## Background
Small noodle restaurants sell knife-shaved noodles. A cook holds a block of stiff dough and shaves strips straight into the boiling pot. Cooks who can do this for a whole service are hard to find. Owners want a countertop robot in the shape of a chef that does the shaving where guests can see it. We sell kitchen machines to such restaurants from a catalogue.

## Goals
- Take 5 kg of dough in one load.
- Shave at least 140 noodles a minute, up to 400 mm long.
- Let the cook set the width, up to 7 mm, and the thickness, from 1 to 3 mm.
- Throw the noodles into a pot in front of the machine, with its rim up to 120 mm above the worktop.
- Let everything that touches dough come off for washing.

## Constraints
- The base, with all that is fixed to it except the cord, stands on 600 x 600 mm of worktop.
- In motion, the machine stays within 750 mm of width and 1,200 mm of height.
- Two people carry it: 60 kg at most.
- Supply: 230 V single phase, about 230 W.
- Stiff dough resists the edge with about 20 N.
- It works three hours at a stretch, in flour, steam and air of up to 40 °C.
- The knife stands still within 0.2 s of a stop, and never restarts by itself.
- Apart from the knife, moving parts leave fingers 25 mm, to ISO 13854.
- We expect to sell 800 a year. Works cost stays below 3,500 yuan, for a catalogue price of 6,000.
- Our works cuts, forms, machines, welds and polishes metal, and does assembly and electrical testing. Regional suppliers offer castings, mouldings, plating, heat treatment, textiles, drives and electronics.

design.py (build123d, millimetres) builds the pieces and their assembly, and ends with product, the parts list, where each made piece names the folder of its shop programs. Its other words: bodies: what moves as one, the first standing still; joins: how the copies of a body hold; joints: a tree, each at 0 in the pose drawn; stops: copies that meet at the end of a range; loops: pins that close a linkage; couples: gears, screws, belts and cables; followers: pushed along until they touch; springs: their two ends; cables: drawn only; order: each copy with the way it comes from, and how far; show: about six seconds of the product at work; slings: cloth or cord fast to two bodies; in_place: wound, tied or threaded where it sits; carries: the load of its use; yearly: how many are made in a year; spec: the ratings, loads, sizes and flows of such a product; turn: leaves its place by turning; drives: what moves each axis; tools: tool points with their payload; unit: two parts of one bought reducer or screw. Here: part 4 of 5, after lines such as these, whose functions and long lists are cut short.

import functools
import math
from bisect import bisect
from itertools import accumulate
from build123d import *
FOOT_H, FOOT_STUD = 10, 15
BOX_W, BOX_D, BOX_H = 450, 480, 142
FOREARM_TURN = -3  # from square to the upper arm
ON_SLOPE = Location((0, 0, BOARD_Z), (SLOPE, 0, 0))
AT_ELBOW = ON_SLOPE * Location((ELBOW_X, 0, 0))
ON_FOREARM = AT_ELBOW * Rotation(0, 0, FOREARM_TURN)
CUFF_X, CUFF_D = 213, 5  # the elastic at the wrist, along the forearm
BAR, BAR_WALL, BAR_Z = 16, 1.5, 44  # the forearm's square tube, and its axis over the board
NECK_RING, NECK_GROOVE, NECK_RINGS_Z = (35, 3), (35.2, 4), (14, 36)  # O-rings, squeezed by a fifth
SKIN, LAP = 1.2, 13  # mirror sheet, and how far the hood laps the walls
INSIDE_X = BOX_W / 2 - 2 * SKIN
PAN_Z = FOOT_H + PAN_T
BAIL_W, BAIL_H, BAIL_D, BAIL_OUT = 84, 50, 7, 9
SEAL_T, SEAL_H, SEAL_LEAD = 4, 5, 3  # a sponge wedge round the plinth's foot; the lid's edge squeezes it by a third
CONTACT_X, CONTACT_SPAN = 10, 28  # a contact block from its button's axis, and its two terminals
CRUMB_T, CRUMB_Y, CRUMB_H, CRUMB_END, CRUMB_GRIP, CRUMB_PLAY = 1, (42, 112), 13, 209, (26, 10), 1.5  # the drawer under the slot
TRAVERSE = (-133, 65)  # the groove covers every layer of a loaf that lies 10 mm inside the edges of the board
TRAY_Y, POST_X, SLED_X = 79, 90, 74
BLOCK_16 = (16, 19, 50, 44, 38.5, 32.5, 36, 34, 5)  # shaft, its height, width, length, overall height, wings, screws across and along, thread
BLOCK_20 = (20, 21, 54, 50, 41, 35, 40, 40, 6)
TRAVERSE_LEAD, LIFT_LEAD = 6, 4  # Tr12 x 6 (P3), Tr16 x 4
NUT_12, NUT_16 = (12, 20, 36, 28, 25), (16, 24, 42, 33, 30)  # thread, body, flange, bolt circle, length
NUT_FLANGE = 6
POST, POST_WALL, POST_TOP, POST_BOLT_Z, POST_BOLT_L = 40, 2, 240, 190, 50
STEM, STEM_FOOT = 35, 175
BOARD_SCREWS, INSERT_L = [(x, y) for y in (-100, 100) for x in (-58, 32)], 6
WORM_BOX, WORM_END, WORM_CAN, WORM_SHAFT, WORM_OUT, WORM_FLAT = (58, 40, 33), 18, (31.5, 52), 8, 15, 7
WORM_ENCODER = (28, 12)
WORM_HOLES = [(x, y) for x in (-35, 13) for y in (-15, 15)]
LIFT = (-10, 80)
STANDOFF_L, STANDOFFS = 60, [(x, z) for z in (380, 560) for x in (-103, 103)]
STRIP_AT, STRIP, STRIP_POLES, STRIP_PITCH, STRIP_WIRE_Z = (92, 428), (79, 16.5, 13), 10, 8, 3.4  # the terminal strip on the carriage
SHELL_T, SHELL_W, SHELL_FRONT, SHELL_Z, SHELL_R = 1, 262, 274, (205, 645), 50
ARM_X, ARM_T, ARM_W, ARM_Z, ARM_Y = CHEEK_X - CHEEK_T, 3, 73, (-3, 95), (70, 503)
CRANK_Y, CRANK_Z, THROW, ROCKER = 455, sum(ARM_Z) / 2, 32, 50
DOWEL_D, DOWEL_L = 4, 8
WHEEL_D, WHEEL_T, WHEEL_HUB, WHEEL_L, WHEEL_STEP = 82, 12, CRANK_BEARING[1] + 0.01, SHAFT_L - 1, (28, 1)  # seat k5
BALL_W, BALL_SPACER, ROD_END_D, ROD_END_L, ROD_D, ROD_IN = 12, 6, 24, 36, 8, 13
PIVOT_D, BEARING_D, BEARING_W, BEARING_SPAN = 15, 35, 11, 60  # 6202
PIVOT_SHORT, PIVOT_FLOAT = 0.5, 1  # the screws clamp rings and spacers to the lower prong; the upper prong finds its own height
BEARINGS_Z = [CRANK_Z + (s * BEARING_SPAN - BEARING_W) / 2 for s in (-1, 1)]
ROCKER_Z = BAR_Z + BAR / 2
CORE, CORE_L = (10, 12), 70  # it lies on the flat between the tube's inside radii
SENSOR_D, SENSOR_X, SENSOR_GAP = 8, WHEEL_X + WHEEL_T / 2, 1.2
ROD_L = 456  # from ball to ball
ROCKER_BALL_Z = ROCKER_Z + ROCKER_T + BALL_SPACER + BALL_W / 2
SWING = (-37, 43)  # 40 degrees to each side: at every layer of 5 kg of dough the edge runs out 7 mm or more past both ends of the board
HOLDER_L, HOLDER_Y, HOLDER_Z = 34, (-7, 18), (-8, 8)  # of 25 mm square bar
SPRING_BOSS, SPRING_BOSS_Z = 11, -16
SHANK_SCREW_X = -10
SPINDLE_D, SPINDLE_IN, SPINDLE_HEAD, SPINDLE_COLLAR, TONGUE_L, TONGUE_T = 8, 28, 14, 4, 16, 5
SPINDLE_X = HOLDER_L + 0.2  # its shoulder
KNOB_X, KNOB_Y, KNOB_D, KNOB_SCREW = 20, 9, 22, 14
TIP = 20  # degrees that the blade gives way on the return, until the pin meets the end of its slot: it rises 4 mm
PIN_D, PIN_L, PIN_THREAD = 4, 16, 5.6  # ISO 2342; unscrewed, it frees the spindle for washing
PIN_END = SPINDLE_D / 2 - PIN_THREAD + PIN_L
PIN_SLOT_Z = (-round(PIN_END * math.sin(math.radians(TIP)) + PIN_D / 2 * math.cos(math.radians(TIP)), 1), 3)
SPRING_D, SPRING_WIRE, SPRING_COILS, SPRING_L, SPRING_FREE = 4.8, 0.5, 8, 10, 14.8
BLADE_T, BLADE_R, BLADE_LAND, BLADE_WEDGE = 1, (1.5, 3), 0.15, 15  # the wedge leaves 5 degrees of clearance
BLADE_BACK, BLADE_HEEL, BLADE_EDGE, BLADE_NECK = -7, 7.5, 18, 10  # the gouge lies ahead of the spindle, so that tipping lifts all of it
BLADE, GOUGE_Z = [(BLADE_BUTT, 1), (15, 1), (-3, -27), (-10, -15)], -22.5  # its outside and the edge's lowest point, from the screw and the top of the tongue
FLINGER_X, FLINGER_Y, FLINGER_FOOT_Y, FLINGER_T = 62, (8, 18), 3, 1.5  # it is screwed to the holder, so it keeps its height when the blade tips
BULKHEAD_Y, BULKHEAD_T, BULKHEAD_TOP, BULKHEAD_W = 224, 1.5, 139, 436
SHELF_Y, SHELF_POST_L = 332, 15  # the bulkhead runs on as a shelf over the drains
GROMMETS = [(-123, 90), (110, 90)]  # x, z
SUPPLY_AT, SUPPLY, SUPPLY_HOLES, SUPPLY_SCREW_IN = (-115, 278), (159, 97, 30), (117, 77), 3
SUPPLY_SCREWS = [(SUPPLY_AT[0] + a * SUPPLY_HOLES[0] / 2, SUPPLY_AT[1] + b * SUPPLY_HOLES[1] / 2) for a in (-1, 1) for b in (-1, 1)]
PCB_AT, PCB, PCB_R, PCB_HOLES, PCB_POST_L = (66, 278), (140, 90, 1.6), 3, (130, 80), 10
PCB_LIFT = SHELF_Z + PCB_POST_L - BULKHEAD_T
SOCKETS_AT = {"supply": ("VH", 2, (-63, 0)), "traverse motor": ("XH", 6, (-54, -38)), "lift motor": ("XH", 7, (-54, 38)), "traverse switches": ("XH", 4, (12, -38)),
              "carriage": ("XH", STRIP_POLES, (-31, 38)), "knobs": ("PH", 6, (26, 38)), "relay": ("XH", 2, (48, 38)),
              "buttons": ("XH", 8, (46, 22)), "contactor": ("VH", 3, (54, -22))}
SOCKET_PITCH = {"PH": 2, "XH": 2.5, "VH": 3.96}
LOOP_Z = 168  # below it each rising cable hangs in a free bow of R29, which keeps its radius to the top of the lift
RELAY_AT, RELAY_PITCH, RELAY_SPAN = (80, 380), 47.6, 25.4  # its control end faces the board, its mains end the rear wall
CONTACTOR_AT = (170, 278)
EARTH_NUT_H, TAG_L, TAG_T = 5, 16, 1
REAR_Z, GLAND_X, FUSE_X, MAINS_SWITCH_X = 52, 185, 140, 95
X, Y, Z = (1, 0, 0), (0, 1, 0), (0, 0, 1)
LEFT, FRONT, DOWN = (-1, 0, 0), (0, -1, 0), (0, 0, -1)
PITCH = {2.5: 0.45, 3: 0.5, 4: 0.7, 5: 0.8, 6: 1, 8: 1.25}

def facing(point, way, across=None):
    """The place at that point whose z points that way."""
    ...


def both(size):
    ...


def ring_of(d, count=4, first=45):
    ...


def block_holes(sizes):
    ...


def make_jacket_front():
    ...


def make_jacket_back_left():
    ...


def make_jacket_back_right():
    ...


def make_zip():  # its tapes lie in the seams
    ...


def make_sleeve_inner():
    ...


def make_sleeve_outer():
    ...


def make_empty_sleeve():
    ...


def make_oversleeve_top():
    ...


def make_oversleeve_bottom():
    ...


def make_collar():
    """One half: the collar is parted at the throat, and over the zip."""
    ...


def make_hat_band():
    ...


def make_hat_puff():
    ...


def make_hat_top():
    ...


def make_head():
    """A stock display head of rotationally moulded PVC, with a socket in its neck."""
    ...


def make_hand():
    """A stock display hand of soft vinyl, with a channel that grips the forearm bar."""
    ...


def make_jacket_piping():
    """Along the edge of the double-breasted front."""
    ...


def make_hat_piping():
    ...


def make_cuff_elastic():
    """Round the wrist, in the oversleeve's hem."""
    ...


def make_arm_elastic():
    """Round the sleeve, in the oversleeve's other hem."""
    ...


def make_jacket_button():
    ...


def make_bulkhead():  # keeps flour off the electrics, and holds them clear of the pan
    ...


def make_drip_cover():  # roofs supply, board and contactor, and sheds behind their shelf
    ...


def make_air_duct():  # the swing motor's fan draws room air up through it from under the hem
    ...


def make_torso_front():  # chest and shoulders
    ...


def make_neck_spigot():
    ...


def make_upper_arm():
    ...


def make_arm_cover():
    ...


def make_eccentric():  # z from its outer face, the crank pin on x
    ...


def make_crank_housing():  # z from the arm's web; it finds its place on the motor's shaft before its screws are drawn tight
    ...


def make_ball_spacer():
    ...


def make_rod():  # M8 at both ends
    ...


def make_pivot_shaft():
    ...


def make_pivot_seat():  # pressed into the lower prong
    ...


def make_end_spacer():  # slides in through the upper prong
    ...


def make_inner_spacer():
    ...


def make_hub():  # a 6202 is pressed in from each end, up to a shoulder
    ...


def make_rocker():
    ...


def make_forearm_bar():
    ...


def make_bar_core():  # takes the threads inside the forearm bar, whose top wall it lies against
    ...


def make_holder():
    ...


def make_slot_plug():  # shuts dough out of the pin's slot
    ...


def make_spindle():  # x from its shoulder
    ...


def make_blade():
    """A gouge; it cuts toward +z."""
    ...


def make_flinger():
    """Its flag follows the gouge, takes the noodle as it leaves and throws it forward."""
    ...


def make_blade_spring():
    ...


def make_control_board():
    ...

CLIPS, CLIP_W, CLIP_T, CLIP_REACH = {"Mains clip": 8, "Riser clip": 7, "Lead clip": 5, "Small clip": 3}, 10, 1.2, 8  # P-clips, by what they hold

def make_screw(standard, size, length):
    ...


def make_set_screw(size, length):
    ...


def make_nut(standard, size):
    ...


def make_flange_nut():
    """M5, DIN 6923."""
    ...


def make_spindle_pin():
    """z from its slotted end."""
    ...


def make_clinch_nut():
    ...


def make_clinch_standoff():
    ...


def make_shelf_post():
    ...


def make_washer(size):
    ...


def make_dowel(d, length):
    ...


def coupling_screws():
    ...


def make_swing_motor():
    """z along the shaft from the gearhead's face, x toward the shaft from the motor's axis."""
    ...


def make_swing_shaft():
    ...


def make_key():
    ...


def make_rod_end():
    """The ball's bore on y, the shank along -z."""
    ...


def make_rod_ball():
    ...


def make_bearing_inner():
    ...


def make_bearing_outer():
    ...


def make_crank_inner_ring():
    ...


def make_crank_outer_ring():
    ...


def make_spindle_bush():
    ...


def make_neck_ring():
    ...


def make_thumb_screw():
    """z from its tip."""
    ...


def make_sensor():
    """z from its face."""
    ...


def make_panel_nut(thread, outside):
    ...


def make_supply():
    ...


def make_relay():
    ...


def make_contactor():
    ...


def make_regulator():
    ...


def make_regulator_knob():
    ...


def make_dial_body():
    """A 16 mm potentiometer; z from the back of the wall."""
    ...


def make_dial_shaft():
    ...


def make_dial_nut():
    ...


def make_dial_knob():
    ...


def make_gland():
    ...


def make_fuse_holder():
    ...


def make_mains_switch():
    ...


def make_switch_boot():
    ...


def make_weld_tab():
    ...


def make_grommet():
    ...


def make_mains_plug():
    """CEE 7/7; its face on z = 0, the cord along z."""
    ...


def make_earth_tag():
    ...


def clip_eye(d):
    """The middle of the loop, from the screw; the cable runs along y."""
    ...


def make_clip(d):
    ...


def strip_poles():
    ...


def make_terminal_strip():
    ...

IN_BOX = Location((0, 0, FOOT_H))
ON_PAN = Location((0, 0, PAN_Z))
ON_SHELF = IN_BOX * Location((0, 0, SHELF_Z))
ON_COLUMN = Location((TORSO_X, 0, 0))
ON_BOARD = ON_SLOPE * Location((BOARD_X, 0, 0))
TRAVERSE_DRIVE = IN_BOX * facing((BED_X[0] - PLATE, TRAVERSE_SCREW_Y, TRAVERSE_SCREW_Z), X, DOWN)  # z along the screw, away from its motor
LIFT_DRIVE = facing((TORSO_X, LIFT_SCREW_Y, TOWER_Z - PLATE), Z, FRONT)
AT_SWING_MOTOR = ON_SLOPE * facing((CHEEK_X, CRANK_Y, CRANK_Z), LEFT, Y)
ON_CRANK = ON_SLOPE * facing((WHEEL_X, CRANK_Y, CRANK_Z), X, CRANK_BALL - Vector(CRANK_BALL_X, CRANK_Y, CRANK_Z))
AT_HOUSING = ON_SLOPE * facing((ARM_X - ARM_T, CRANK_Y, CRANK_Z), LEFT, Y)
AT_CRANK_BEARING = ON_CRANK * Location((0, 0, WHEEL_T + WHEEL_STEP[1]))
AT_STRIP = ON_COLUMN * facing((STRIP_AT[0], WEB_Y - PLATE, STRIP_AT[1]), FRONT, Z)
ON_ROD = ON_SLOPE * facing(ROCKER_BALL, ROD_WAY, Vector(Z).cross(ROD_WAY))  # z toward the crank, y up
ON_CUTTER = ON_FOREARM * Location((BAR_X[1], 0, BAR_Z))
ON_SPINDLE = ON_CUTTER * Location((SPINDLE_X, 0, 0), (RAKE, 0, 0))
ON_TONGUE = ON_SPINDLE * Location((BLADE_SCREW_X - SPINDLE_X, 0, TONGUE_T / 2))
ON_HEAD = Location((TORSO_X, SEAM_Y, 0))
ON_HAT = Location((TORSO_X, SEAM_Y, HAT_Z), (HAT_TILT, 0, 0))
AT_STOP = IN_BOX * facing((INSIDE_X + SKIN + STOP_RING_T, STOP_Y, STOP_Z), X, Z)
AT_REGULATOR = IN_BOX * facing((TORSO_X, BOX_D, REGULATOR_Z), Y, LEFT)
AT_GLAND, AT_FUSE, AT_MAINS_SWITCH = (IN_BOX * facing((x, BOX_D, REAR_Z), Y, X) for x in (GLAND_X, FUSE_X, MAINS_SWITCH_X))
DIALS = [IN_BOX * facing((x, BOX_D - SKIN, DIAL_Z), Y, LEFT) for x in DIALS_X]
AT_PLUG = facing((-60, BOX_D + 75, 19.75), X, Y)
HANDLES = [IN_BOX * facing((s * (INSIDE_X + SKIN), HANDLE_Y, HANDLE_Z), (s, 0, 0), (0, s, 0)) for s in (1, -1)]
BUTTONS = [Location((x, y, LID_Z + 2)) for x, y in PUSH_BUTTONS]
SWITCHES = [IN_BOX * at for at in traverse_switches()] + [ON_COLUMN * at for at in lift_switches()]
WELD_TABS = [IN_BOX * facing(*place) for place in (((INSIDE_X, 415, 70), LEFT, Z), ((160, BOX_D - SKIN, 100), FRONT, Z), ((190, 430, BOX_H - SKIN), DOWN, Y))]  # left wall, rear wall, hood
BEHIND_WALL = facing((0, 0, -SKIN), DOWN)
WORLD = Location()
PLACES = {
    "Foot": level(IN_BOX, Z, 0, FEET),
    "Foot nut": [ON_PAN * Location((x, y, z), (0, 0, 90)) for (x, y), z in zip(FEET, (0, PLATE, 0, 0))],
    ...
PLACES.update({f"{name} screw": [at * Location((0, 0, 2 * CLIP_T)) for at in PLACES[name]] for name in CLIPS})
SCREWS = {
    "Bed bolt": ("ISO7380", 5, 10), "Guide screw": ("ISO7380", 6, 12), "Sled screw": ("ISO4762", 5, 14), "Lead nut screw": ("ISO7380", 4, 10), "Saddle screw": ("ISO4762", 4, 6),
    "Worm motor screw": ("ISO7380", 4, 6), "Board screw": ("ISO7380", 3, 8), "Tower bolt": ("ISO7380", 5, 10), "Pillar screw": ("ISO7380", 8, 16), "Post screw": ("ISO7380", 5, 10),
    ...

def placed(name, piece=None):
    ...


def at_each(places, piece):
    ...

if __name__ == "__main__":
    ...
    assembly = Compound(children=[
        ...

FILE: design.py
        ON_COLUMN * make_air_duct(),  # Air duct-1
        ON_COLUMN * make_torso_front(),  # Torso front-1
        *placed("Torso clinch nut", make_clinch_nut()),  # Torso clinch nut
        ON_HEAD * Location((0, 0, SHELL_Z[1])) * make_neck_spigot(),  # Neck spigot-1
        *placed("Neck ring", make_neck_ring()),  # Neck ring
        ON_HEAD * facing((0, 0, SHELL_Z[1] - SHELL_T), DOWN) * make_screw(*SCREWS["Spigot screw"]),  # Spigot screw-1
        ON_SLOPE * make_upper_arm(),  # Upper arm-1
        *placed("Arm dowel", make_dowel(DOWEL_D, DOWEL_L)),  # Arm dowel
        ON_SLOPE * make_arm_cover(),  # Arm cover-1
        AT_SWING_MOTOR * make_swing_motor(),  # Swing motor-1
        ON_CRANK * make_swing_shaft(),  # Swing motor shaft-1
        ON_CRANK * make_key(),  # Key-1
        ON_CRANK * make_eccentric(),  # Eccentric-1
        *placed("Eccentric screw", make_set_screw(6, 10)),  # Eccentric screw
        AT_HOUSING * make_crank_housing(),  # Crank housing-1
        AT_CRANK_BEARING * make_crank_inner_ring(),  # Crank bearing inner ring-1
        AT_CRANK_BEARING * make_crank_outer_ring(),  # Crank bearing outer ring-1
        ON_CRANK * facing((THROW, 0, -BALL_SPACER - BALL_W), DOWN) * make_screw(*SCREWS["Crank pin"]),  # Crank pin-1
        ON_CRANK * Location((THROW, 0, WHEEL_T), (0, 0, 90)) * make_nut("ISO4035", 8),  # Crank nut-1
        ON_SLOPE * facing((SENSOR_X, CRANK_Y, CRANK_Z - WHEEL_D / 2 - SENSOR_GAP), DOWN) * make_sensor(),  # Stroke sensor-1
        ON_SLOPE * facing((SENSOR_X, CRANK_Y, ARM_Z[0]), DOWN) * make_nut("ISO4035", 8),  # Sensor nut-1
        *placed("Rod end", make_rod_end()),  # Rod end
        *placed("Rod ball", make_rod_ball()),  # Rod ball
        *placed("Ball spacer", make_ball_spacer()),  # Ball spacer
        *placed("Rod nut", make_nut("ISO4035", 8)),  # Rod nut
        ON_ROD * Location((0, 0, ROD_END_L - ROD_IN)) * make_rod(),  # Rod-1
        AT_ELBOW * Location((0, 0, ARM_Z[0] + PIVOT_SHORT)) * make_pivot_shaft(),  # Pivot shaft-1
        AT_ELBOW * Location((0, 0, ARM_Z[0] + ARM_T)) * make_pivot_seat(),  # Pivot seat-1
        AT_ELBOW * Location((0, 0, BEARINGS_Z[1] + BEARING_W)) * make_end_spacer(),  # End spacer-1
        *placed("Pivot washer", make_washer(8)),  # Pivot washer
        AT_ELBOW * Location((0, 0, BEARINGS_Z[0] + BEARING_W)) * make_inner_spacer(),  # Inner spacer-1
        *placed("Bearing", make_bearing_inner()),  # Bearing inner ring
        *placed("Bearing", make_bearing_outer()),  # Bearing outer ring
        ON_FOREARM * make_hub(),  # Hub-1
        ON_FOREARM * Location((0, 0, ROCKER_Z)) * make_rocker(),  # Rocker-1
        ON_FOREARM * Location((ROCKER, 0, ROCKER_BALL_Z + BALL_W / 2)) * make_screw(*SCREWS["Rocker pin"]),  # Rocker pin-1
        ON_FOREARM * facing((ROCKER, 0, ROCKER_Z), DOWN) * make_nut("ISO7040", 8),  # Rocker nut-1
        ON_FOREARM * Location((0, 0, BAR_Z)) * make_forearm_bar(),  # Forearm bar-1
        ON_FOREARM * Location((0, 0, BAR_Z + (BAR - CORE[1]) / 2 - BAR_WALL)) * make_bar_core(),  # Bar core-1
        ON_FOREARM * make_hand(),  # Hand-1
        ON_CUTTER * make_holder(),  # Holder-1
        ON_CUTTER * Location((SHANK_SCREW_X, 0, BAR / 2)) * make_screw(*SCREWS["Shank screw"]),  # Shank screw-1
        ON_SPINDLE * make_spindle(),  # Spindle-1
        ON_CUTTER * facing((KNOB_X, PIN_END, 0), Y, X) * make_spindle_pin(),  # Spindle pin-1
        ON_CUTTER * Location((KNOB_X, HOLDER_Y[1], 0)) * make_slot_plug(),  # Slot plug-1
        *placed("Spindle bush", make_spindle_bush()),  # Spindle bush
        ON_CUTTER * Location((KNOB_X, KNOB_Y, PIN_D / 2)) * make_thumb_screw(),  # Thumb screw-1
        ON_CUTTER * Location((KNOB_X, KNOB_Y, HOLDER_Z[1] + FLINGER_T)) * make_nut("ISO4035", 5),  # Thumb screw nut-1
        ON_CUTTER * Location((KNOB_X, KNOB_Y, -PIN_D / 2 - SPRING_L)) * make_blade_spring(),  # Blade spring-1
        ON_CUTTER * facing((KNOB_X, KNOB_Y, SPRING_BOSS_Z), DOWN) * make_set_screw(6, 4),  # Spring screw-1
        ON_TONGUE * facing((0, 0, 0), FRONT, X) * make_blade(),  # Blade-1
        ON_CUTTER * make_flinger(),  # Flinger-1
        ON_TONGUE * facing((0, 0, -TONGUE_T), DOWN) * make_screw(*SCREWS["Blade screw"]),  # Blade screw-1
        ON_TONGUE * Location((0, 0, BLADE_T)) * make_nut("ISO7040", 5),  # Blade nut-1
        IN_BOX * make_bulkhead(),  # Bulkhead-1
        IN_BOX * make_drip_cover(),  # Drip cover-1
        *placed("Drip cover nut", make_clinch_nut()),  # Drip cover nut
        *placed("Shelf post", make_shelf_post()),  # Shelf post
        *placed("Shelf clinch nut", make_clinch_nut()),  # Shelf clinch nut
        *placed("Grommet", make_grommet()),  # Grommet
        ON_SHELF * Location(SUPPLY_AT) * make_supply(),  # Power supply-1
        *placed("Board standoff", make_clinch_standoff()),  # Board standoff
        IN_BOX * Location((*PCB_AT, PCB_LIFT)) * make_control_board(),  # Control board-1
        ON_PAN * Location((*RELAY_AT, 0), (0, 0, 90)) * make_relay(),  # Solid state relay-1
        ON_SHELF * Location(CONTACTOR_AT) * make_contactor(),  # Contactor-1
        AT_REGULATOR * make_regulator(),  # Speed regulator-1
        AT_REGULATOR * Location((0, -14, 0)) * make_regulator_knob(),  # Speed knob-1
        *at_each(DIALS, make_dial_body()),  # Potentiometer
        *at_each(DIALS, make_dial_shaft()),  # Potentiometer shaft
        *at_each(DIALS, make_dial_nut()),  # Potentiometer nut
        *at_each(DIALS, make_dial_knob()),  # Setting knob
        AT_GLAND * make_gland(),  # Gland-1
        AT_GLAND * BEHIND_WALL * make_panel_nut(16, 23),  # Gland nut-1
        AT_FUSE * make_fuse_holder(),  # Fuse holder-1
        AT_FUSE * BEHIND_WALL * make_panel_nut(12, 18),  # Fuse holder nut-1
        AT_MAINS_SWITCH * make_mains_switch(),  # Mains switch-1
        AT_MAINS_SWITCH * make_switch_boot(),  # Switch boot-1
        *placed("Earth stud"),  # Earth stud
        *placed("Earth nut", make_flange_nut()),  # Earth nut
        *placed("Earth tag", make_earth_tag()),  # Earth tag
        *placed("Earth tab", make_weld_tab()),  # Earth tab
        AT_STRIP * make_terminal_strip(),  # Terminal strip-1
        *placed("Mains clip", make_clip(CLIPS["Mains clip"])),  # Mains clip
        *placed("Riser clip", make_clip(CLIPS["Riser clip"])),  # Riser clip
        *placed("Lead clip", make_clip(CLIPS["Lead clip"])),  # Lead clip
        *placed("Small clip", make_clip(CLIPS["Small clip"])),  # Small clip
        AT_PLUG * make_mains_plug(),  # Mains plug-1
        ON_HEAD * make_head(),  # Head-1
        make_jacket_front(),  # Jacket front-1
        make_jacket_back_left(),  # Jacket back left-1
        make_jacket_back_right(),  # Jacket back right-1
        make_zip(),  # Zip-1
        ON_COLUMN * make_jacket_piping(),  # Jacket piping-1
        *placed("Jacket button", make_jacket_button()),  # Jacket button
        *placed("Collar", make_collar()),  # Collar
        make_empty_sleeve(),  # Empty sleeve-1
        ON_SLOPE * make_sleeve_inner(),  # Sleeve inner-1
        ON_SLOPE * make_sleeve_outer(),  # Sleeve outer-1
        ON_SLOPE * make_oversleeve_top(),  # Oversleeve top-1
        ON_SLOPE * make_oversleeve_bottom(),  # Oversleeve bottom-1
        ON_SLOPE * make_arm_elastic(),  # Arm elastic-1
        ON_FOREARM * Location((CUFF_X, 0, 0), (0, 0, -FOREARM_TURN)) * make_cuff_elastic(),  # Cuff elastic-1
        ON_HAT * make_hat_band(),  # Hat band-1
        ON_HAT * make_hat_puff(),  # Hat puff-1
        ON_HAT * make_hat_top(),  # Hat top-1
        ON_HAT * make_hat_piping(),  # Hat piping-1
        *placed("Bed bolt"),  # Bed bolt
        *placed("Guide screw"),  # Guide screw
        *placed("Sled screw"),  # Sled screw
        *placed("Lead nut screw"),  # Lead nut screw
        *placed("Saddle screw"),  # Saddle screw
        *placed("Worm motor screw"),  # Worm motor screw
        *placed("Board screw"),  # Board screw
        *placed("Tower bolt"),  # Tower bolt
        *placed("Pillar screw"),  # Pillar screw
        *placed("Post screw"),  # Post screw
        *placed("Lift block screw"),  # Lift block screw
        *placed("Nut bracket screw"),  # Nut bracket screw
        *placed("Switch screw"),  # Switch screw
        *placed("Lift switch screw"),  # Lift switch screw
        *placed("Standoff screw"),  # Standoff screw
        *placed("Torso back screw"),  # Torso back screw
        *placed("Torso front screw"),  # Torso front screw
        *placed("Swing motor screw"),  # Swing motor screw
        *placed("Arm screw"),  # Arm screw
        *placed("Pivot screw"),  # Pivot screw
        *placed("Rocker screw"),  # Rocker screw
        *placed("Bar bolt"),  # Bar bolt
        *placed("Cover screw"),  # Cover screw
        *placed("Plinth screw"),  # Plinth screw
        *placed("Lid screw"),  # Lid screw
        *placed("Deck screw with thread lock"),  # Deck screw with thread lock
        *placed("Front screw"),  # Front screw
        *placed("Side screw"),  # Side screw
        *placed("Rear screw"),  # Rear screw
        *placed("Handle screw"),  # Handle screw
        *placed("Regulator screw"),  # Regulator screw
        *placed("Bulkhead screw"),  # Bulkhead screw
        *placed("Supply screw"),  # Supply screw
        *placed("Control board screw"),  # Control board screw
        *placed("Relay screw"),  # Relay screw
        *placed("Contactor screw"),  # Contactor screw
        *placed("Housing screw"),  # Housing screw
        *placed("Flinger screw"),  # Flinger screw
        *placed("Drip cover screw"),  # Drip cover screw
        *placed("Strip screw"),  # Strip screw
        *placed("Mains clip screw"),  # Mains clip screw
        *placed("Riser clip screw"),  # Riser clip screw
        *placed("Lead clip screw"),  # Lead clip screw
        *placed("Small clip screw"),  # Small clip screw
    ])


# ---------------------------------------------------------------- product
def made(material, finish, *names, **more):
    return {name: {"folder": name.lower().replace(" ", "_"), "material": material, "finish": finish, **more} for name in names}


def bought(name, material, finish, grams, *threads, **more):
    return {"bought": name, "material": material, "finish": finish, "grams": grams, **({"threads": list(threads)} if threads else {}), **more}


def thread(d, spot, start, end, male=False, pitch=None):
    return {"male": male, "d": d, "pitch": pitch or PITCH[d], "from": [*spot, start], "to": [*spot, end]}


def copies(name, *numbers):
    return [f"{name}-{k}" for k in numbers or range(1, len(PLACES.get(name, [name])) + 1)]


def every(*names):
    return [copy for name in names for copy in copies(name)]


def spot(frame, point=(0, 0, 0)):
    return [round(v, 4) for v in (frame * Location(point)).position]


def toward(frame, way=Z):
    return [round(v, 6) for v in (frame * Location(way)).position - frame.position]


def joint(name, kind, on, moves, frame, way=Z, point=(0, 0, 0), **more):
    return {"name": name, "type": kind, "on": on, "moves": moves, "at": spot(frame, point), "axis": toward(frame, way), **more}


def put(names, way, travel, frame=WORLD):
    return {"put": names.split(", ") if isinstance(names, str) else names, "from": toward(frame, way), "travel": travel}


def fasten(name, *numbers, way=Z, travel=None):
    """Steps that bring those copies in along their own axes."""
    steps = {}
    for k in numbers or range(1, len(PLACES[name]) + 1):
        step = put([], way, travel or SCREWS[name][2] + 2, PLACES[name][k - 1])
        steps.setdefault(tuple(step["from"]), step)["put"].append(f"{name}-{k}")
    return list(steps.values())


def clip_on(name, *numbers):
    return [*fasten(name, *numbers, travel=10), *fasten(f"{name} screw", *numbers)]


def group(name, first, *steps):
    return {"group": name, "steps": [{"put": first.split(", ")}, *steps]}


def wire(d, colour, *corners):
    """A lead through those corners, each turned at a radius of 3.5 diameters. At a body's name it hangs free, and goes on along that body."""
    stretches, through = [] if isinstance(corners[0], str) else [("base", [])], []
    for corner in corners:
        if isinstance(corner, str):
            stretches.append((corner, []))
        else:
            stretches[-1][1].append(Vector(corner))
    for body, path in stretches:
        ways = [(b - a).normalized() for a, b in zip(path, path[1:])]
        for point, before, after in zip(path, [ways[0], *ways], [*ways, ways[-1]]):
            lead = 3.5 * d * math.tan(math.radians(before.get_angle(after)) / 2)
            for at, way in ((point - before * lead, before), (point + after * lead, after))[:1 + (lead > 0.1)]:
                through.append([body, [round(v, 2) for v in at], [round(v, 4) for v in way]])
    return {"d": d, "finish": f"{colour} plastic", "through": through}


def hop(d, colour, start, end, z):
    """Up or down from one terminal, across at that height, and on to the other."""
    return wire(d, colour, start, above(start, z), above(end, z), end)


# Diameters of the leads. Each 230 V core wears a silicone sleeve over its insulation, from terminal to terminal.
MAINS, POWER, LEAD, SENSOR_CABLE, FEED_CABLE, SIGNAL_CABLE, RISER_CABLE, CORD = 4, 2.4, 1.6, 3, 4.5, 5, 7, 7.2
LIVE, NEUTRAL, EARTH, PAIR = "brown", "blue", "green", ("red", "black")
CORD_END = Vector(GLAND_X, BOX_D - 12, FOOT_H + REAR_Z)
# an empty pole parts the contactor's 24 V side, next to the board, from its mains side
A1, HOLD_IN, _, T2, T1, A2, HOLD_OUT, _, L2, L1 = [Vector(spot(ON_SHELF, (CONTACTOR_AT[0] + x, CONTACTOR_AT[1] + y, 38))) for y in (22, -22) for x in (-17, -8.5, 0, 8.5, 17)]
SUPPLY_L, SUPPLY_N, SUPPLY_EARTH, SUPPLY_MINUS, SUPPLY_BOND, SUPPLY_PLUS, _ = [Vector(spot(ON_SHELF, (SUPPLY_AT[0] + SUPPLY[0] / 2 - 8.5, SUPPLY_AT[1] + 9.5 * k, 20))) for k in range(-3, 4)]
RELAY_PLUS, RELAY_MINUS, RELAY_OUT, RELAY_IN = [Vector(RELAY_AT[0] + x, RELAY_AT[1] + y, PAN_Z + 20) for y in both(RELAY_PITCH) for x in both(RELAY_SPAN)]
STOP_IN, STOP_OUT, STOP_HOLD_IN, STOP_HOLD_OUT = [Vector(spot(AT_STOP, (x, y, -44))) for x in (-CONTACT_X, CONTACT_X) for y in both(CONTACT_SPAN)]
REGULATOR_L, REGULATOR_N, REGULATOR_EARTH, REGULATOR_OUT = [Vector(spot(AT_REGULATOR, (x, y, -90))) for x, y in ((-18, -28), (-8, -28), (2, -28), (15, 8))]
ENCODER_LEAD = Vector(WORM_END - WORM_BOX[0] - WORM_CAN[1] - WORM_ENCODER[1] / 2, 0, -(WORM_BOX[2] + WORM_ENCODER[0]) / 2)
TWIN = Vector(0, 2, 0)  # two leads under one screw


def eye(name, k):
    return Vector(spot(PLACES[name][k - 1], clip_eye(CLIPS[name])))


# where a sheath ends, and its cores part
BUTTONS_FORK, DIALS_FORK, RISER_FORK = Vector(105, 394, 90), eye("Lead clip", 2) + (0, 8, 0), Vector(12, 362, STRIP_AT[1])
SWITCH_FORKS = [eye("Lead clip", 3) - (0, 0, 20), eye("Lead clip", 4) + (0, 0, 7)]
STRIP_FORKS = {"bottom": (Vector(-42, SWITCH_FORKS[0].Y, 394), (0, 1)), "top": (Vector(-42, SWITCH_FORKS[1].Y, 406), (1, 2)),  # with their poles
               "sensor": (eye("Small clip", 1) + (128, 0, 0), (3, 4, 5)), "motor": (Vector(-30, 400, 470), (6, 7, 8, 9))}


def socket(name, pin):
    series, _, (x, y) = SOCKETS_AT[name]
    return Vector(PCB_AT[0] + x + SOCKET_PITCH[series] * pin, PCB_AT[1] + y, FOOT_H + PCB_LIFT + PCB[2])


def above(point, z):
    return Vector(*tuple(point)[:2], z)


def common_tab(k, out=30):
    return spot(SWITCHES[k], (-9, -out, 5.15)), spot(SWITCHES[k], (-9, -15.9, 5.15))


def closed_tab(k, out):
    return spot(SWITCHES[k], (out, 4.5, 5.15)), spot(SWITCHES[k], (21.9, 4.5, 5.15))


def through_bulkhead(start, k, aside, up, behind=22):
    x, z = GROMMETS[k][0] + aside, FOOT_H + GROMMETS[k][1] + up
    return start, above(start, z), (x, BULKHEAD_Y + behind, z), (x, BULKHEAD_Y - 18, z)

def riser(k, top):
    """Up the tower's leg, over, and down through its clip into a free loop; then up through a gland on the nut bracket."""
    clip, gland, arch_w = eye("Riser clip", k), PLACES["Riser gland"][k - 1].position, 7 * RISER_CABLE + 1
    behind, crown = clip + (0, arch_w, 0), clip.Z + (CLIP_W + arch_w) / 2
    return above(behind, 130), above(behind, crown), above(clip, crown), above(clip, LOOP_Z), "torso", above(gland, LOOP_Z), above(gland, top)


def into_pole(k, side):
    """side: -1 the strip's outer side, 1 its inner one."""
    return [Vector(spot(AT_STRIP, (strip_poles()[k], side * (STRIP[1] / 2 + out), STRIP_WIRE_Z))) for out in (7, -2)]


def to_lift_switch(k, name):
    """From the strip through the carriage's window, and by a clip to that switch."""
    start, fork = STRIP_FORKS[name][0], SWITCH_FORKS[k - 2]
    return [wire(SIGNAL_CABLE, "grey", "torso", start, above(fork, start.Z), fork), wire(LEAD, PAIR[0], "torso", fork, *common_tab(k, 24)),
            wire(LEAD, PAIR[1], "torso", fork, spot(SWITCHES[k], (28, -14, 5.15)), *closed_tab(k, 28))]


def to_button(pin):
    end = spot(BUTTONS[pin // 2], (-CONTACT_X, both(CONTACT_SPAN)[pin % 2], -49))
    return wire(LEAD, PAIR[pin % 2], BUTTONS_FORK, above(end, BUTTONS_FORK.Z), end)


def to_dial(pin):
    end, z = spot(DIALS[pin // 3], (5 - 5 * (pin % 3), -17.5, -3.55)), 90 - 2 * pin
    return wire(LEAD, (PAIR[0], "white", PAIR[1])[pin % 3], DIALS_FORK, (DIALS_FORK.X, end[1], z), above(end, z), end)


def to_contactor(colour, side, way, down_y, end, y, z):
    """From the rear wall down to the clips on pan and shelf, then up at that y and over at that z."""
    pan, shelf = (eye("Mains clip", k) + (side * MAINS / 2, 0, 0) for k in (1, 3))
    down = (pan.X, down_y, CORD_END.Z)
    return wire(MAINS, colour, *way, down, above(down, pan.Z), pan - (0, 12, 0), (shelf.X, SHELF_Y + 6, shelf.Z), (shelf.X, y, shelf.Z), (shelf.X, y, z), above(end, z), end)


def from_contactor(start, side):
    """Down behind the shelf, and by the clip on the pan to the relay's side."""
    clip = eye("Mains clip", 2) + (0, side * MAINS / 2, 0)
    corner = clip + (32 + side * MAINS / 2, 0, 0)
    return start, above(start, 84), (start.X, 329, 84), (start.X, 329, 52), (corner.X, 354, corner.Z), corner, clip - (22, 0, 0)


def to_supply(colour, side, start, end):
    """By the two clips on the bulkhead."""
    first, last = (eye("Mains clip", k) + (0, 0, side * MAINS / 2) for k in (4, 5))
    return wire(MAINS, colour, start, above(start, first.Z + 20), first + (21 - 3 * side, 0, 0), last - (33 + 5 * side, 0, 0), above(end, last.Z), end)


def from_tag(k, z, *way):
    """An earth wire: each has a ring terminal of its own."""
    tip, bend = (spot(PLACES["Earth tag"][k - 1], (TAG_L + out, 0, TAG_T / 2)) for out in (0, 10))
    return wire(POWER, EARTH, tip, bend, above(bend, z), *way)


def onto_tab(k):
    return [spot(WELD_TABS[k], (0.4, 0, out)) for out in (22, 10)]


MIRROR, STAINLESS, ZINC, STEEL = "polished stainless steel", "stainless steel", "zinc steel", "bright steel"
S304, S235, C45, SHAFTING = "stainless steel 304", "mild steel S235", "steel C45", "hardened shaft steel"
WHITE, RED = "#f0f0f4 fabric", "#a8142c fabric"
PUSH_BUTTON, STOP_BUTTON = "LA38 momentary push button 22 mm with chrome bezel, 1 NO + 1 NC, 10 A", "LA38 latching emergency stop switch 22 mm, mushroom 40, 2 NC, 10 A 250 V"
TRAVERSE_MOTOR, LIFT_MOTOR = (f"5840 worm gear motor 24 V 1 A with Hall encoder, {rating}, D shaft 8" for rating in ("200 rpm, 0.35 N m", "100 rpm, 0.65 N m"))
SWING_MOTOR = "speed-control AC gear motor 230 V 120 W, 90 mm frame, 9:1, 155 rpm, 6 N m, with cooling fan, tachometer, and on separate leads a thermal cut-out and a spring-applied brake 1 N m, 24 V DC 0.38 A"
DIAL = "panel potentiometer 10k linear, 16 mm, with a 6 mm D shaft and an M7 nut"
TRAVERSE_SET, LIFT_SET = "lead screw Tr12 x 6 (P3) with flanged bronze nut, ends machined", "lead screw Tr16 x 4 with flanged bronze nut, end machined"
HANDLE, REGULATOR, FUSE = "folding chest handle 114 x 36, plated steel", "US-52 speed controller for a 120 W AC gear motor, 230 V, with run capacitor", "panel fuse holder 5 x 20 with fuse T 3.15 A 250 V"
FOOT, THRUST, MICROSWITCH = f"rubber machine foot 25 x 10 with M6 x {FOOT_STUD} stud", "51100 thrust ball bearing, bore 10", "V-152 microswitch with hinge lever, 5 A 250 V"
ROD_END, SENSOR = "BRF 8 rod end with a shielded self-aligning ball bearing, female M8, bore 8, 4 kN", "inductive proximity sensor M8 x 1, 2 mm, NPN, 10 to 30 V"
PLUG = "moulded mains plug with earth, 10 A 250 V, on a 3 x 1 mm2 cord"
WORM_THREADS = [thread(4, at, 0, -6) for at in WORM_HOLES]
CAPS = ["Red button-1", *copies("Green button", 1, 2, 3)]
BUTTON_NAMES = ["pause", "start", "up", "down"]
SWITCH_NAMES = ["right switch", "left switch", "bottom switch", "top switch"]
DIAL_NAMES = ["width", "thickness"]
WHITES = ["Jacket front", "Jacket back left", "Jacket back right", "Empty sleeve", "Sleeve inner", "Sleeve outer", "Hat band", "Hat puff", "Hat top"]

product = {
    "name": "Countertop noodle shaving chef robot",
    "yearly": 800,
    "pieces": {
        **made(S304, MIRROR, "Hood", "Left wall", "Right wall", "Rear wall", "Plinth half"),
        **made(S304, STAINLESS, "Crumb tray", "Sled", "Post foot", "Post", "Stem", "Cradle", "Gusset", "Torso front", "Torso back", "Air duct", "Arm cover", "Forearm bar", "Spindle", "Flinger", "Blade spring"),
        **made(S235, ZINC, "Chassis", "Bulkhead", "Bed bracket", "End bracket", "Motor saddle", "Tower leg", "Tower top", "Deck", "Bridge", "Lift carriage", "Cheek", "Web gusset", "Web rib",
               "Nut bracket", "Rocker", "Rod"),
        **made(C45, "blackened steel", "Stop collar", "Eccentric", "Crank housing", "Ball spacer", "Pivot seat", "End spacer", "Inner spacer", "Hub"),
        **made(SHAFTING, STEEL, "Guide rod", "Pillar", "Pivot shaft"),
        **made(S235, ZINC, "Upper arm", threads=[thread(SENSOR_D, (SENSOR_X, CRANK_Y), ARM_Z[0], ARM_Z[0] + ARM_T, pitch=1)]),
        **made(S304, STAINLESS, "Holder", threads=[thread(5, (KNOB_X, KNOB_Y), HOLDER_Z[1], PIN_SLOT_Z[1])]),
        **made("stainless steel 420", STAINLESS, "Blade"),
        **made("aluminium 6061-T6", "aluminium", "Bar core"),
        **made("aluminium 5052-H32", "aluminium", "Drip cover"),
        **made("acetal (POM)", "white plastic", "Neck spigot"),
        **made("silicone", "white rubber", "Slot plug"),
        **made("HDPE", "#fbf9f0 plastic", "Dough board"),
        **made("FR4", "green", "Control board"),
        **made("fabric", WHITE, *WHITES),
        **made("fabric", RED, "Collar", "Oversleeve top", "Oversleeve bottom"),
        **{name: {"bought": f"{standard} M{size}x{length}"} for name, (standard, size, length) in SCREWS.items()},
        **{name: {"bought": size} for size, names in {
            "CLINCH M4": ("Shelf clinch nut", "Drip cover nut"), "STANDOFF M3x10": ("Board standoff",), f"INSERT M3x{INSERT_L}": ("Board insert",),
            "ISO4032 M3": ("Switch nut",), "ISO4032 M6": ("Foot nut",), f"ISO2338 {DOWEL_D}x{DOWEL_L}": ("Arm dowel",), "ISO4035 M8": ("Rod nut", "Crank nut"),
            "ISO4035 M8x1": ("Sensor nut",), "ISO7040 M8": ("Rocker nut",), "ISO4026 M4x6": ("Coupling screw", "Collar screw"), "ISO4026 M6x10": ("Eccentric screw",),
            "BEARING 6202": ("Bearing inner ring", "Bearing outer ring"), "BEARING 6805": ("Crank bearing inner ring", "Crank bearing outer ring"),
            "ORING {}x{}".format(*NECK_RING): ("Neck ring",), "GLAND M16": ("Gland", "Riser gland"), "SWITCH rocker": ("Mains switch",)}.items() for name in names},
        **{name: {"bought": size, "material": S304, "finish": STAINLESS} for name, size in {
            "Post nut": "ISO4032 M8", "Thumb screw nut": "ISO4035 M5", "Blade nut": "ISO7040 M5", "Spring screw": "ISO4026 M6x4",
            **{name: "{} M{}x{}".format(*SCREWS[name]) for name in ("Blade screw", "Flinger screw", "Shank screw", "Board screw", "Post screw", "Sled screw", "Deck screw with thread lock")}}.items()},
        **{name: {"bought": "CLINCH M4", "material": "stainless steel 420", "finish": STAINLESS} for name in ("Wall clinch nut", "Torso clinch nut")},  # the hardened kind, for stainless sheet
        "Spindle pin": bought(f"slotted headless screw with shank, ISO 2342, M{PIN_D} x {PIN_L}, A2", S304, STAINLESS, 1.5, thread(PIN_D, (0, 0), PIN_THREAD - PIN_L, -PIN_L, True)),
        "Earth nut": bought("serrated flange nut M5, class 8, zinc plated, DIN 6923", "steel", ZINC, 2.1, thread(5, (0, 0), 0, EARTH_NUT_H)),
        **{name: bought(f"nylon P-clip {d} mm, {CLIP_W} wide, M4, black", "pa6", "black plastic", round(0.35 + 0.05 * d, 2), flexible=True) for name, d in CLIPS.items()},
        "Terminal strip": bought(f"terminal strip, cut to {STRIP_POLES} poles, 2.5 mm2, 450 V, 24 A", "pa6", "white plastic", 22),
        "Plinth seal": bought(f"self-adhesive wedge strip of closed-cell silicone sponge, {SEAL_T} x {SEAL_H}, food grade", "foam", "#c8c8c8 rubber", 5),
        "Guide washer": bought("large washer ISO7093 M6, 18 x 1.6", "mild steel", ZINC, 2.8),
        "Pivot washer": bought("large washer ISO7093 M8, 24 x 2", "mild steel", ZINC, 6.2),
        "Shelf post": bought(f"brass hexagon spacer {SHELF_POST_L} long, M4 stud and M4 hole", "brass", "brass", 5.4,
                             thread(4, (0, 0), 0, -8, True), thread(4, (0, 0), SHELF_POST_L, SHELF_POST_L - 8)),
        "Coupling": bought("Oldham coupling 20 x 26, bores 8, 1.2 N m, for 1 mm of offset", "aluminium", "aluminium", 18,
                           *[{"male": False, "d": 4, "pitch": PITCH[4], "from": [x, y, z], "to": [WORM_SHAFT / 2, y, z]} for x, y, z in coupling_screws()]),
        "Post bolt": {"bought": f"ISO4017 M8x{POST_BOLT_L}", "finish": "blackened steel"},  # its tip presses the stem's far wall against the post
        "Foot stud": bought(FOOT, "zinc steel", ZINC, 9.9, thread(6, (0, 0), 0, FOOT_STUD, True)),
        "Foot": bought(FOOT, "rubber", "black rubber", 4),
        "Handle plate": bought(HANDLE, "steel", "chrome", 75),
        "Handle bail": bought(HANDLE, "steel", "chrome", 75),
        "Handle grip": bought(HANDLE, "pvc", "black plastic", 12),
        "Button barrel": bought(PUSH_BUTTON, "pa66", "chrome", 12, thread(22, (0, 0), -1, -14, True, 1.5)),
        "Red button": bought(PUSH_BUTTON, "pc", "red plastic", 2.5),
        "Green button": bought(PUSH_BUTTON, "pc", "#1c9a6c plastic", 2.5),
        "Button nut": bought(PUSH_BUTTON, "pa66", "grey plastic", 3, thread(22, (0, 0), 0, 5, False, 1.5)),
        "Button contacts": bought(PUSH_BUTTON, "pa66", "grey plastic", 19),
        "Button tag": bought("legend holder for 22 mm buttons, 30 x 50", "pa66", "black plastic", 2),
        "Stop body": bought(STOP_BUTTON, "pa6", "chrome", 14, thread(22, (0, 0), -0.5, -13, True, 1.5)),
        "Stop head": bought(STOP_BUTTON, "pa6", "red plastic", 14),
        "Stop nut": bought(STOP_BUTTON, "pa6", "grey plastic", 4, thread(22, (0, 0), 0, 5, False, 1.5)),
        "Stop contacts": bought(STOP_BUTTON, "pa6", "grey plastic", 17),
        "Stop ring": bought("backing ring 38 mm for a 22 mm panel hole", "pa66", "red plastic", 1.3),
        "Buffer": bought("rubber buffer ring for a 16 mm rod, 26 x 10", "rubber", "black rubber", 4),
        "Traverse bush": bought("oil-filled bronze flange bush 8 x 12 x 8", "sintered bronze", "bronze", 4.5),
        "Lift bush": bought("oil-filled bronze flange bush 10 x 16 x 8", "sintered bronze", "bronze", 10),
        "Traverse screw": bought(TRAVERSE_SET, C45, STEEL, 239),
        "Traverse nut": bought(TRAVERSE_SET, "bronze", "bronze", 80, *[thread(4, at, 0, NUT_FLANGE) for at in ring_of(NUT_12[3])]),
        "Lift screw": bought(LIFT_SET, C45, STEEL, 250),
        "Lift nut": bought(LIFT_SET, "bronze", "bronze", 115, *[thread(4, at, 0, NUT_FLANGE) for at in ring_of(NUT_16[3])]),
        "Traverse motor": bought(TRAVERSE_MOTOR, "steel", ZINC, 390, *WORM_THREADS),
        "Traverse motor shaft": bought(TRAVERSE_MOTOR, "steel", STEEL, 18.7),
        "Lift motor": bought(LIFT_MOTOR, "steel", ZINC, 390, *WORM_THREADS),
        "Lift motor shaft": bought(LIFT_MOTOR, "steel", STEEL, 18.7),
        "Sled block": bought("housed linear ball bush 16, block 50 x 44 x 38.5, 774 N", "aluminium", "aluminium", 200, *[thread(5, at, 0, 12) for at in block_holes(BLOCK_16)]),
        "Lift block": bought("housed linear ball bush 20, block 54 x 50 x 41, 882 N", "aluminium", "aluminium", 255, *[thread(6, at, 0, 12) for at in block_holes(BLOCK_20)]),
        "Thrust seat": bought(THRUST, "bearing steel 100Cr6", "ground steel", 7.4),
        "Thrust race": bought(THRUST, "bearing steel 100Cr6", "ground steel", 12.6),
        "Travel switch": bought(MICROSWITCH, "pbt", "black plastic", 6.1),
        "Switch lever": bought(MICROSWITCH, S304, STAINLESS, 0.6),
        "Standoff": bought("brass hexagon spacer 60 long, tapped M6 at both ends", "brass", "brass", 39, thread(6, (0, 0), 0, 14), thread(6, (0, 0), STANDOFF_L, STANDOFF_L - 14)),
        "Swing motor": bought(SWING_MOTOR, "aluminium", "grey paint", 5300),
        "Swing motor shaft": bought(SWING_MOTOR, "steel", STEEL, 108),
        "Key": bought("feather key 5 x 5 x 20, DIN 6885", C45, STEEL, 3.7),
        "Stroke sensor": bought(SENSOR, "brass", "nickel", 15, thread(8, (0, 0), 0, 26, True, 1)),
        "Rod end": bought(ROD_END, "zinc steel", ZINC, 32.7, thread(8, (0, 0), -ROD_END_L, 16 - ROD_END_L)),
        "Rod ball": bought(ROD_END, "bearing steel", "chrome", 10.3),
        "Spindle bush": bought("dry-running polymer sleeve bearing 8 x 10 x 10, food grade", "acetal (POM)", "white plastic", 0.4),
        "Thumb screw": bought("thumb screw M5 x 14 with a white star head 22", S304, "white plastic", 6, thread(5, (0, 0), 0, KNOB_SCREW, True)),
        "Grommet": bought("rubber grommet for a 16 mm hole, bore 11, 1.5 mm panel", "rubber", "black rubber", 1.3, flexible=True),
        "Power supply": bought("enclosed power supply 24 V 150 W, 6.5 A, 159 x 97 x 30", "aluminium", "aluminium", 480,
                               *[thread(3, (x - SUPPLY_AT[0], y - SUPPLY_AT[1]), 0, SUPPLY_SCREW_IN) for x, y in SUPPLY_SCREWS]),
        "Solid state relay": bought("solid state relay 10 A, 24 to 380 V AC, control 3 to 32 V DC", "pbt", "black plastic", 103),
        "Contactor": bought("mini contactor 9 A, 3 poles + 1 NO, coil 24 V DC 3 W", "pa66", "grey plastic", 180),
        "Speed regulator": bought(REGULATOR, "abs", "grey plastic", 190),
        "Speed knob": bought(REGULATOR, "abs", "black plastic", 6),
        "Potentiometer": bought(DIAL, "zinc steel", ZINC, 6.5, thread(7, (0, 0), 1, 7, True, 0.75)),
        "Potentiometer shaft": bought(DIAL, "aluminium", "aluminium", 1.6),
        "Potentiometer nut": bought(DIAL, "brass", "nickel", 0.8, thread(7, (0, 0), SKIN, SKIN + 2.5, False, 0.75)),
        "Setting knob": bought("push-on pointer knob 20 mm for a 6 mm D shaft", "abs", "black plastic", 3),
        "Gland nut": bought("lock nut M16 x 1.5 for cable glands", "pa6", "grey plastic", 1.5, thread(16, (0, 0), 0, 5, False, 1.5)),
        "Fuse holder": bought(FUSE, "pbt", "black plastic", 7, thread(12, (0, 0), 0, -12, True, 1)),
        "Fuse holder nut": bought(FUSE, "pbt", "black plastic", 1, thread(12, (0, 0), 0, 5, False, 1)),
        "Earth tag": bought("bare ring terminal M5 for one core of up to 1.5 mm2", "copper, tinned", "tin", 0.8),
        "Earth tab": bought("weld-on tab 6.3 x 0.8 for a spade terminal", S304, STAINLESS, 0.8),
        "Switch boot": bought("soft insulating boot, 22 x 16 x 24", "TPE", "black rubber", 3),
        "Mains plug": bought(PLUG, "pvc", "black plastic", 196),
        "Head": bought("display mannequin head, male, life size, neck socket 40", "pvc", "#dcb4a0 plastic", 850),
        "Hand": bought("display mannequin hand, right, soft vinyl", "TPE", "#e8e0b8 plastic", 190),
        "Jacket piping": bought("piping cord 4 mm, red", "fabric", RED, 4),
        "Hat piping": bought("piping cord 4 mm, red", "fabric", RED, 4),
        "Cuff elastic": bought("braided elastic cord 5 mm, red", "fabric", RED, 3),
        "Arm elastic": bought("braided elastic cord 5 mm, red", "fabric", RED, 7),
        "Zip": bought("open-end coil zip No. 5, 52 cm, white", "fabric", WHITE, 11),
        "Jacket button": bought("sew-on dome button 21 mm", "abs", "#c8102e plastic", 1.7),
    },
    "bodies": {
        "base": ["Chassis-1"],
        "sled": every("Sled", "Sled block", "Sled screw", "Traverse nut", "Post foot", "Post screw", "Post", "Post bolt", "Post nut") + copies("Lead nut screw", 1, 2, 3, 4),
        "tray": every("Stem", "Cradle", "Gusset", "Dough board", "Board insert", "Board screw"),
        "traverse screw": every("Traverse screw", "Traverse motor shaft") + copies("Coupling", 1) + copies("Coupling screw", 1, 2),
        "lift screw": every("Lift screw", "Lift motor shaft", "Thrust race") + copies("Coupling", 2) + copies("Coupling screw", 3, 4),
        "torso": every("Lift carriage", "Cheek", "Web gusset", "Web rib", "Air duct", "Arm dowel", "Arm screw", "Pivot seat", "Pivot washer", "Riser gland", "Lift switch screw", "Neck ring",
                       "Nut bracket", "Nut bracket screw", "Lift nut", "Lift block", "Lift block screw", "Standoff", "Standoff screw", "Torso back", "Torso back screw",
                       "Torso front", "Torso front screw", "Torso clinch nut", "Neck spigot", "Spigot screw", "Upper arm", "Arm cover", "Cover screw", "Swing motor", "Swing motor screw",
                       "Stroke sensor", "Sensor nut", "Pivot shaft", "Pivot screw", "End spacer", "Inner spacer", "Head", "Collar", "Jacket piping", "Jacket button", "Hat piping",
                       "Crank housing", "Housing screw", "Crank bearing outer ring", "Terminal strip", "Strip screw", "Small clip", "Small clip screw",
                       "Zip", "Arm elastic", "Oversleeve top", "Oversleeve bottom", *WHITES)
        + copies("Lead clip", 3, 4) + copies("Lead clip screw", 3, 4)
        + copies("Lead nut screw", 5, 6, 7, 8) + copies("Travel switch", 3, 4) + copies("Switch nut", 5, 6, 7, 8) + copies("Bearing inner ring", 1, 2),
        "crank": every("Eccentric", "Swing motor shaft", "Key", "Eccentric screw", "Crank pin", "Crank nut", "Crank bearing inner ring") + ["Rod ball-2", "Ball spacer-2"],
        "rod": every("Rod", "Rod end", "Rod nut"),
        "forearm": every("Hub", "Slot plug", "Rocker", "Rocker screw", "Rocker pin", "Rocker nut", "Forearm bar", "Bar bolt", "Bar core", "Hand", "Cuff elastic", "Holder", "Shank screw",
                         "Thumb screw", "Thumb screw nut", "Blade spring", "Spring screw", "Spindle bush", "Flinger", "Flinger screw") + ["Rod ball-1", "Ball spacer-1"] + copies("Bearing outer ring", 1, 2),
        "blade": every("Spindle", "Spindle pin", "Blade", "Blade screw", "Blade nut"),
        **{f"handle {k}": [f"Handle bail-{k}", f"Handle grip-{k}"] for k in (1, 2)},
        **{name: [cap] for name, cap in zip(BUTTON_NAMES, CAPS)},
        **{name: [f"Switch lever-{k}"] for k, name in enumerate(SWITCH_NAMES, 1)},
        "stop": ["Stop head-1"],
        "speed knob": ["Speed knob-1"],
        **{name: [f"Potentiometer shaft-{k}", f"Setting knob-{k}"] for k, name in enumerate(DIAL_NAMES, 1)},
        "crumb tray": ["Crumb tray-1"],
    },
    "joins": [
        *[[a, b, "weld"] for a, b in (("Plinth half-1", "Plinth half-2"), ("Post-1", "Post foot-1"), ("Post nut-1", "Post-1"), ("Stem-1", "Cradle-1"), ("Gusset-1", "Cradle-1"), ("Gusset-1", "Stem-1"),
                                          ("Tower leg-1", "Tower top-1"), ("Tower leg-2", "Tower top-1"), ("Deck-1", "Tower leg-1"), ("Deck-1", "Tower leg-2"), ("Air duct-1", "Torso back-1"),
                                          ("Cheek-1", "Lift carriage-1"), ("Web rib-1", "Lift carriage-1"), *[(gusset, plate) for gusset in copies("Web gusset") for plate in every("Lift carriage", "Cheek")],
                                          ("Earth tab-1", "Left wall-1"), ("Earth tab-2", "Rear wall-1"), ("Earth tab-3", "Hood-1"))],
        *[[nut, sheet, "press"] for name, sheet in (("Shelf clinch nut", "Bulkhead-1"), ("Torso clinch nut", "Torso back-1"), ("Board standoff", "Bulkhead-1"),
                                                    ("Drip cover nut", "Drip cover-1")) for nut in copies(name)],
        *[[bush, "Holder-1", "press"] for bush in copies("Spindle bush")], *[[ring, "Head-1", "press"] for ring in copies("Neck ring")],
        *[[insert, "Dough board-1", "press"] for insert in copies("Board insert")],  # knurled, and melted in
        *[[nut, "Right wall-1" if nut.endswith("-4") else "Rear wall-1", "press"] for nut in copies("Wall clinch nut")],
        ["Traverse bush-1", "Bed bracket-1", "press"], ["Traverse bush-2", "End bracket-1", "press"], ["Lift bush-1", "Tower top-1", "press"], ["Slot plug-1", "Holder-1", "press"],
        ["Crank bearing inner ring-1", "Eccentric-1", "press"], ["Crank bearing outer ring-1", "Crank housing-1", "press"], *[["Plinth seal-1", half, "glue"] for half in copies("Plinth half")],
        ["Thrust race-1", "Lift screw-1", "press"], ["Switch boot-1", "Mains switch-1", "press"], ["Hand-1", "Forearm bar-1", "press"], ["Mains switch-1", "Rear wall-1", "snap"],
        *[[f"Bearing outer ring-{k}", "Hub-1", "press"] for k in (1, 2)], ["Pivot seat-1", "Upper arm-1", "press"], *[[dowel, "Cheek-1", "press"] for dowel in copies("Arm dowel")],
        *[[f"Setting knob-{k}", f"Potentiometer shaft-{k}", "press"] for k in (1, 2)],
        # Unzipped, the jacket peels forward off the torso and slides down the arm, for washing and service
        *[[f"{a}-1", f"{b}-1", "sew"] for a, b in (
            ("Jacket front", "Jacket back left"), ("Jacket front", "Jacket back right"), ("Zip", "Jacket back left"), ("Zip", "Jacket back right"),
            ("Empty sleeve", "Jacket back left"), ("Empty sleeve", "Jacket front"), ("Sleeve inner", "Jacket front"), ("Sleeve inner", "Jacket back right"),
            ("Sleeve inner", "Sleeve outer"), ("Oversleeve top", "Oversleeve bottom"), ("Jacket piping", "Jacket front"), ("Hat band", "Hat puff"), ("Hat puff", "Hat top"),
            ("Hat piping", "Hat band"))],
        *[[trim, "Jacket front-1", "sew"] for trim in every("Jacket button", "Collar")],
        ["Hat band-1", "Head-1", "press"],  # pulled on; the band's stretch holds it
        ["Cuff elastic-1", "Hand-1", "tie"], ["Arm elastic-1", "Sleeve outer-1", "tie"],
        *[[half, hem, "sew"] for half in every("Oversleeve top", "Oversleeve bottom") for hem in every("Arm elastic", "Cuff elastic")],
    ],
    "joints": [
        joint("lift", "slide", "base", "torso", LIFT_DRIVE, range=list(LIFT)),
        joint("crank", "hinge", "torso", "crank", ON_CRANK),
        joint("swing", "hinge", "torso", "forearm", AT_ELBOW, point=(0, 0, CRANK_Z), range=list(SWING)),
        joint("traverse", "slide", "base", "sled", TRAVERSE_DRIVE, range=list(TRAVERSE)),
        joint("tray", "slide", "sled", "tray", IN_BOX, point=(POST_X, TRAY_Y, POST_TOP), range=[0, POST_TOP - STEM_FOOT], comes_out=True, after={"lift": LIFT[1]},
              holds_by=["Post bolt-1", "Stem-1"]),  # half a turn of the bolt frees it; loaded, it rises only 26 mm and passes the post's gate, with 65 mm under the gouge
        joint("lift screw", "hinge", "base", "lift screw", LIFT_DRIVE),
        joint("traverse screw", "hinge", "base", "traverse screw", TRAVERSE_DRIVE),
        joint("rod", "ball", "forearm", "rod", ON_ROD),
        joint("blade tip", "hinge", "forearm", "blade", ON_CUTTER, LEFT, (SPINDLE_X, 0, 0), range=[0, TIP]),
        *[joint(f"handle {k}", "hinge", "base", f"handle {k}", at, LEFT, (0, 0, BAIL_OUT), range=[0, 90], holds_by="hand") for k, at in enumerate(HANDLES, 1)],
        *[joint(name, "slide", "base", name, at, DOWN, (0, 0, 11), range=[0, 4]) for name, at in zip(BUTTON_NAMES, BUTTONS)],
        *[joint(name, "hinge", on, name, at, DOWN, (-11.5, 8.2, 5.15), range=[0, 6.8]) for name, on, at in zip(SWITCH_NAMES, ("base", "base", "torso", "torso"), SWITCHES)],
        joint("stop", "slide", "base", "stop", AT_STOP, DOWN, (0, 0, 39), range=[0, 5]),
        joint("speed knob", "hinge", "base", "speed knob", AT_REGULATOR, DOWN, (0, -14, 4), range=[0, 270]),
        *[joint(name, "hinge", "base", name, at, DOWN, range=[0, 300]) for name, at in zip(DIAL_NAMES, DIALS)],
        joint("crumb tray", "slide", "base", "crumb tray", ON_PAN, LEFT, (-INSIDE_X, sum(CRUMB_Y) / 2, CRUMB_H / 2), range=[0, CRUMB_END + BOX_W / 2], comes_out=True),
    ],
    "stops": [
        {"joint": "lift", "at": LIFT[0], "between": ["Lift block-1", "Stop collar-1"]}, {"joint": "lift", "at": LIFT[1], "between": ["Lift block-2", "Bridge-1"]},
        {"joint": "traverse", "at": TRAVERSE[0], "between": ["Sled block-1", "Buffer-1"]}, {"joint": "traverse", "at": TRAVERSE[1], "between": ["Sled block-3", "Buffer-3"]},
        {"joint": "tray", "at": 0, "between": ["Stem-1", "Post bolt-1"]},
        {"joint": "crumb tray", "at": 0, "between": ["Crumb tray-1", "Right wall-1"]},
        {"joint": "blade tip", "at": 0, "between": ["Spindle pin-1", "Thumb screw-1"]}, {"joint": "blade tip", "at": TIP, "between": ["Spindle pin-1", "Holder-1"]},
    ],
    "loops": [{"type": "ball", "between": ["rod", "crank"], "at": spot(ON_ROD, (0, 0, ROD_L))}],
    "couples": [
        {"follows": "lift screw", "drive": "lift", "ratio": -360 / LIFT_LEAD, "between": ["Lift screw-1", "Lift nut-1"], "unit": True},
        {"follows": "traverse screw", "drive": "traverse", "ratio": -360 / TRAVERSE_LEAD, "between": ["Traverse screw-1", "Traverse nut-1"], "unit": True},
    ],
    "followers": [{"joint": name, "between": [f"Switch lever-{k}", striker], "toward": -1} for k, (name, striker) in enumerate(zip(SWITCH_NAMES, ("Sled-1", "Sled-1", "Tower top-1", "Bridge-1")), 1)],
    "springs": [{"copy": "Blade spring-1", "from": ["forearm", spot(ON_CUTTER, (KNOB_X, KNOB_Y, -PIN_D / 2 - SPRING_L))], "to": ["blade", spot(ON_CUTTER, (KNOB_X, KNOB_Y, -PIN_D / 2))]}],
    "slings": [[half, "torso", "forearm"] for half in every("Oversleeve top", "Oversleeve bottom")],
    "drives": [
        {"joint": "lift", "by": ["Lift motor-1", "Lift motor shaft-1"], "rated": 350, "peak": 700, "speed": 6.6},
        # The cut and the forearm's inertia ask 5.8 N m of the crank at most, and 3.1 N m RMS. The brake holds 9 N m there,
        # and stops the knife within 60 degrees of the crank, or 0.1 s: 28 in the 30 ms that it takes to close, and 30 for the 4.7 J of forearm and rotor.
        {"joint": "crank", "by": ["Swing motor-1", "Swing motor shaft-1"], "rated": 6, "peak": 8, "speed": 930, "brake": True},
        {"joint": "traverse", "by": ["Traverse motor-1", "Traverse motor shaft-1"], "rated": 180, "peak": 360, "speed": 20},
    ],
    "tools": [{"on": "Blade-1", "at": spot(ON_TONGUE, (BLADE[2][0], -BLADE_EDGE, GOUGE_Z)), "payload_kg": 2}, {"on": "Dough board-1", "at": spot(ON_BOARD), "payload_kg": 5}],
    "carries": [{"on": ["Dough board-1"], "newtons": 50}],
    # 230 V: from the cord, by fuse (T 3.15 A) and mains switch, to the power supply and the contactor; sleeved, and clipped apart from all other leads.
    #   Behind the contactor, 1.3 A: solid state relay, speed regulator, and the first rising cable to the swing motor's windings, tachometer and fan.
    # 24 V, 6.5 A, its minus earthed (PELV): from the power supply through the stop button's first NC contact to the control board and its 5 A fuse.
    #   Each feed motor has a PWM bridge that limits it to 2 A (1 A rated, 2.5 A stalled), and a six-core cable that carries its encoder too: 4.6 A at most in all.
    #   Holding chain, behind a resettable fuse of 0.75 A: the swing motor's thermal cut-out, pause (NC), then start (NO) or the stop button's second NC contact and the
    #   contactor's own holding contact. It feeds the contactor's coil, 0.13 A, and the brake, 0.38 A; each has its own transistor, and a suppressor that lets it drop at once.
    #   Only start closes the chain. Pause, stop, a hot motor, a broken lead or a loss of mains open it, and so does the controller
    #   if the stroke sensor sees the knife run unbidden, or gives no pulse for 1.5 s while it is bidden to run.
    #   Behind a resettable fuse of 0.3 A: the stroke sensor and the solid state relay's input, 20 mA, and the 5 V regulator.
    # 5 V, 40 mA: controller, encoders, up and down buttons, four travel switches, and two knobs: traverse a stroke (width), lift a layer (thickness).
    # The second rising cable, 10 x 0.25 mm2 and highly flexible, serves brake, thermal cut-out, stroke sensor and lift switches by the terminal strip on the carriage.
    # At the end of a loaf the controller parks the knife at the sensor's mark, beyond the board's upper end, raises the figure and drops the contactor.
    # Earth: from the cord to a locked stud of its own on the chassis; from a second to left wall, hood and rear wall; from a third to supply, regulator and swing motor.
    # The worm gears hold both screws, and the lift's screw locks itself too.
    "cables": [
        wire(CORD, "black", spot(AT_PLUG, (0, 0, 62)), (GLAND_X, BOX_D + 75, 19.75), (GLAND_X, BOX_D + 55, CORD_END.Z), CORD_END),
        wire(MAINS, LIVE, CORD_END, CORD_END - (0, 40, 0), spot(AT_FUSE, (0, 0, -52)), spot(AT_FUSE, (0, 0, -32))),
        wire(MAINS, LIVE, spot(AT_FUSE, (-5, 0, -30)), spot(AT_FUSE, (-20, 0, -42)), spot(AT_MAINS_SWITCH, (3.5, 0, -42)), spot(AT_MAINS_SWITCH, (3.5, 0, -17))),
        to_contactor(LIVE, 1, [spot(AT_MAINS_SWITCH, (-3.5, 0, z)) for z in (-17, -62)], BOX_D - 62, L1 + TWIN, 270, 85),
        to_contactor(NEUTRAL, -1, [CORD_END], 434, L2 + TWIN, 262, 91),
        to_supply(LIVE, -1, L1 - TWIN, SUPPLY_L), to_supply(NEUTRAL, 1, L2 - TWIN, SUPPLY_N),
        wire(MAINS, LIVE, *from_contactor(T1, 1), (118, 387, 50), above(RELAY_IN, 50), RELAY_IN),
        wire(MAINS, LIVE, RELAY_OUT, above(RELAY_OUT, REGULATOR_L.Z), (20, 385, REGULATOR_L.Z), REGULATOR_L - (0, 17, 0), REGULATOR_L),
        wire(MAINS, NEUTRAL, *from_contactor(T2, -1), (118, 383, REGULATOR_N.Z), (20, 380, REGULATOR_N.Z), REGULATOR_N - (0, 24, 0), REGULATOR_N),
        from_tag(1, 44, CORD_END - (0, 14, 6), CORD_END),
        from_tag(2, 70, *onto_tab(0)),
        from_tag(3, 40, (208, 458, 44), (208, 458, 108), (208, 385, 108), (190, 385, 122), *onto_tab(2)),
        from_tag(4, 44, (160, 440, 50), (160, 440, 110), *onto_tab(1)),
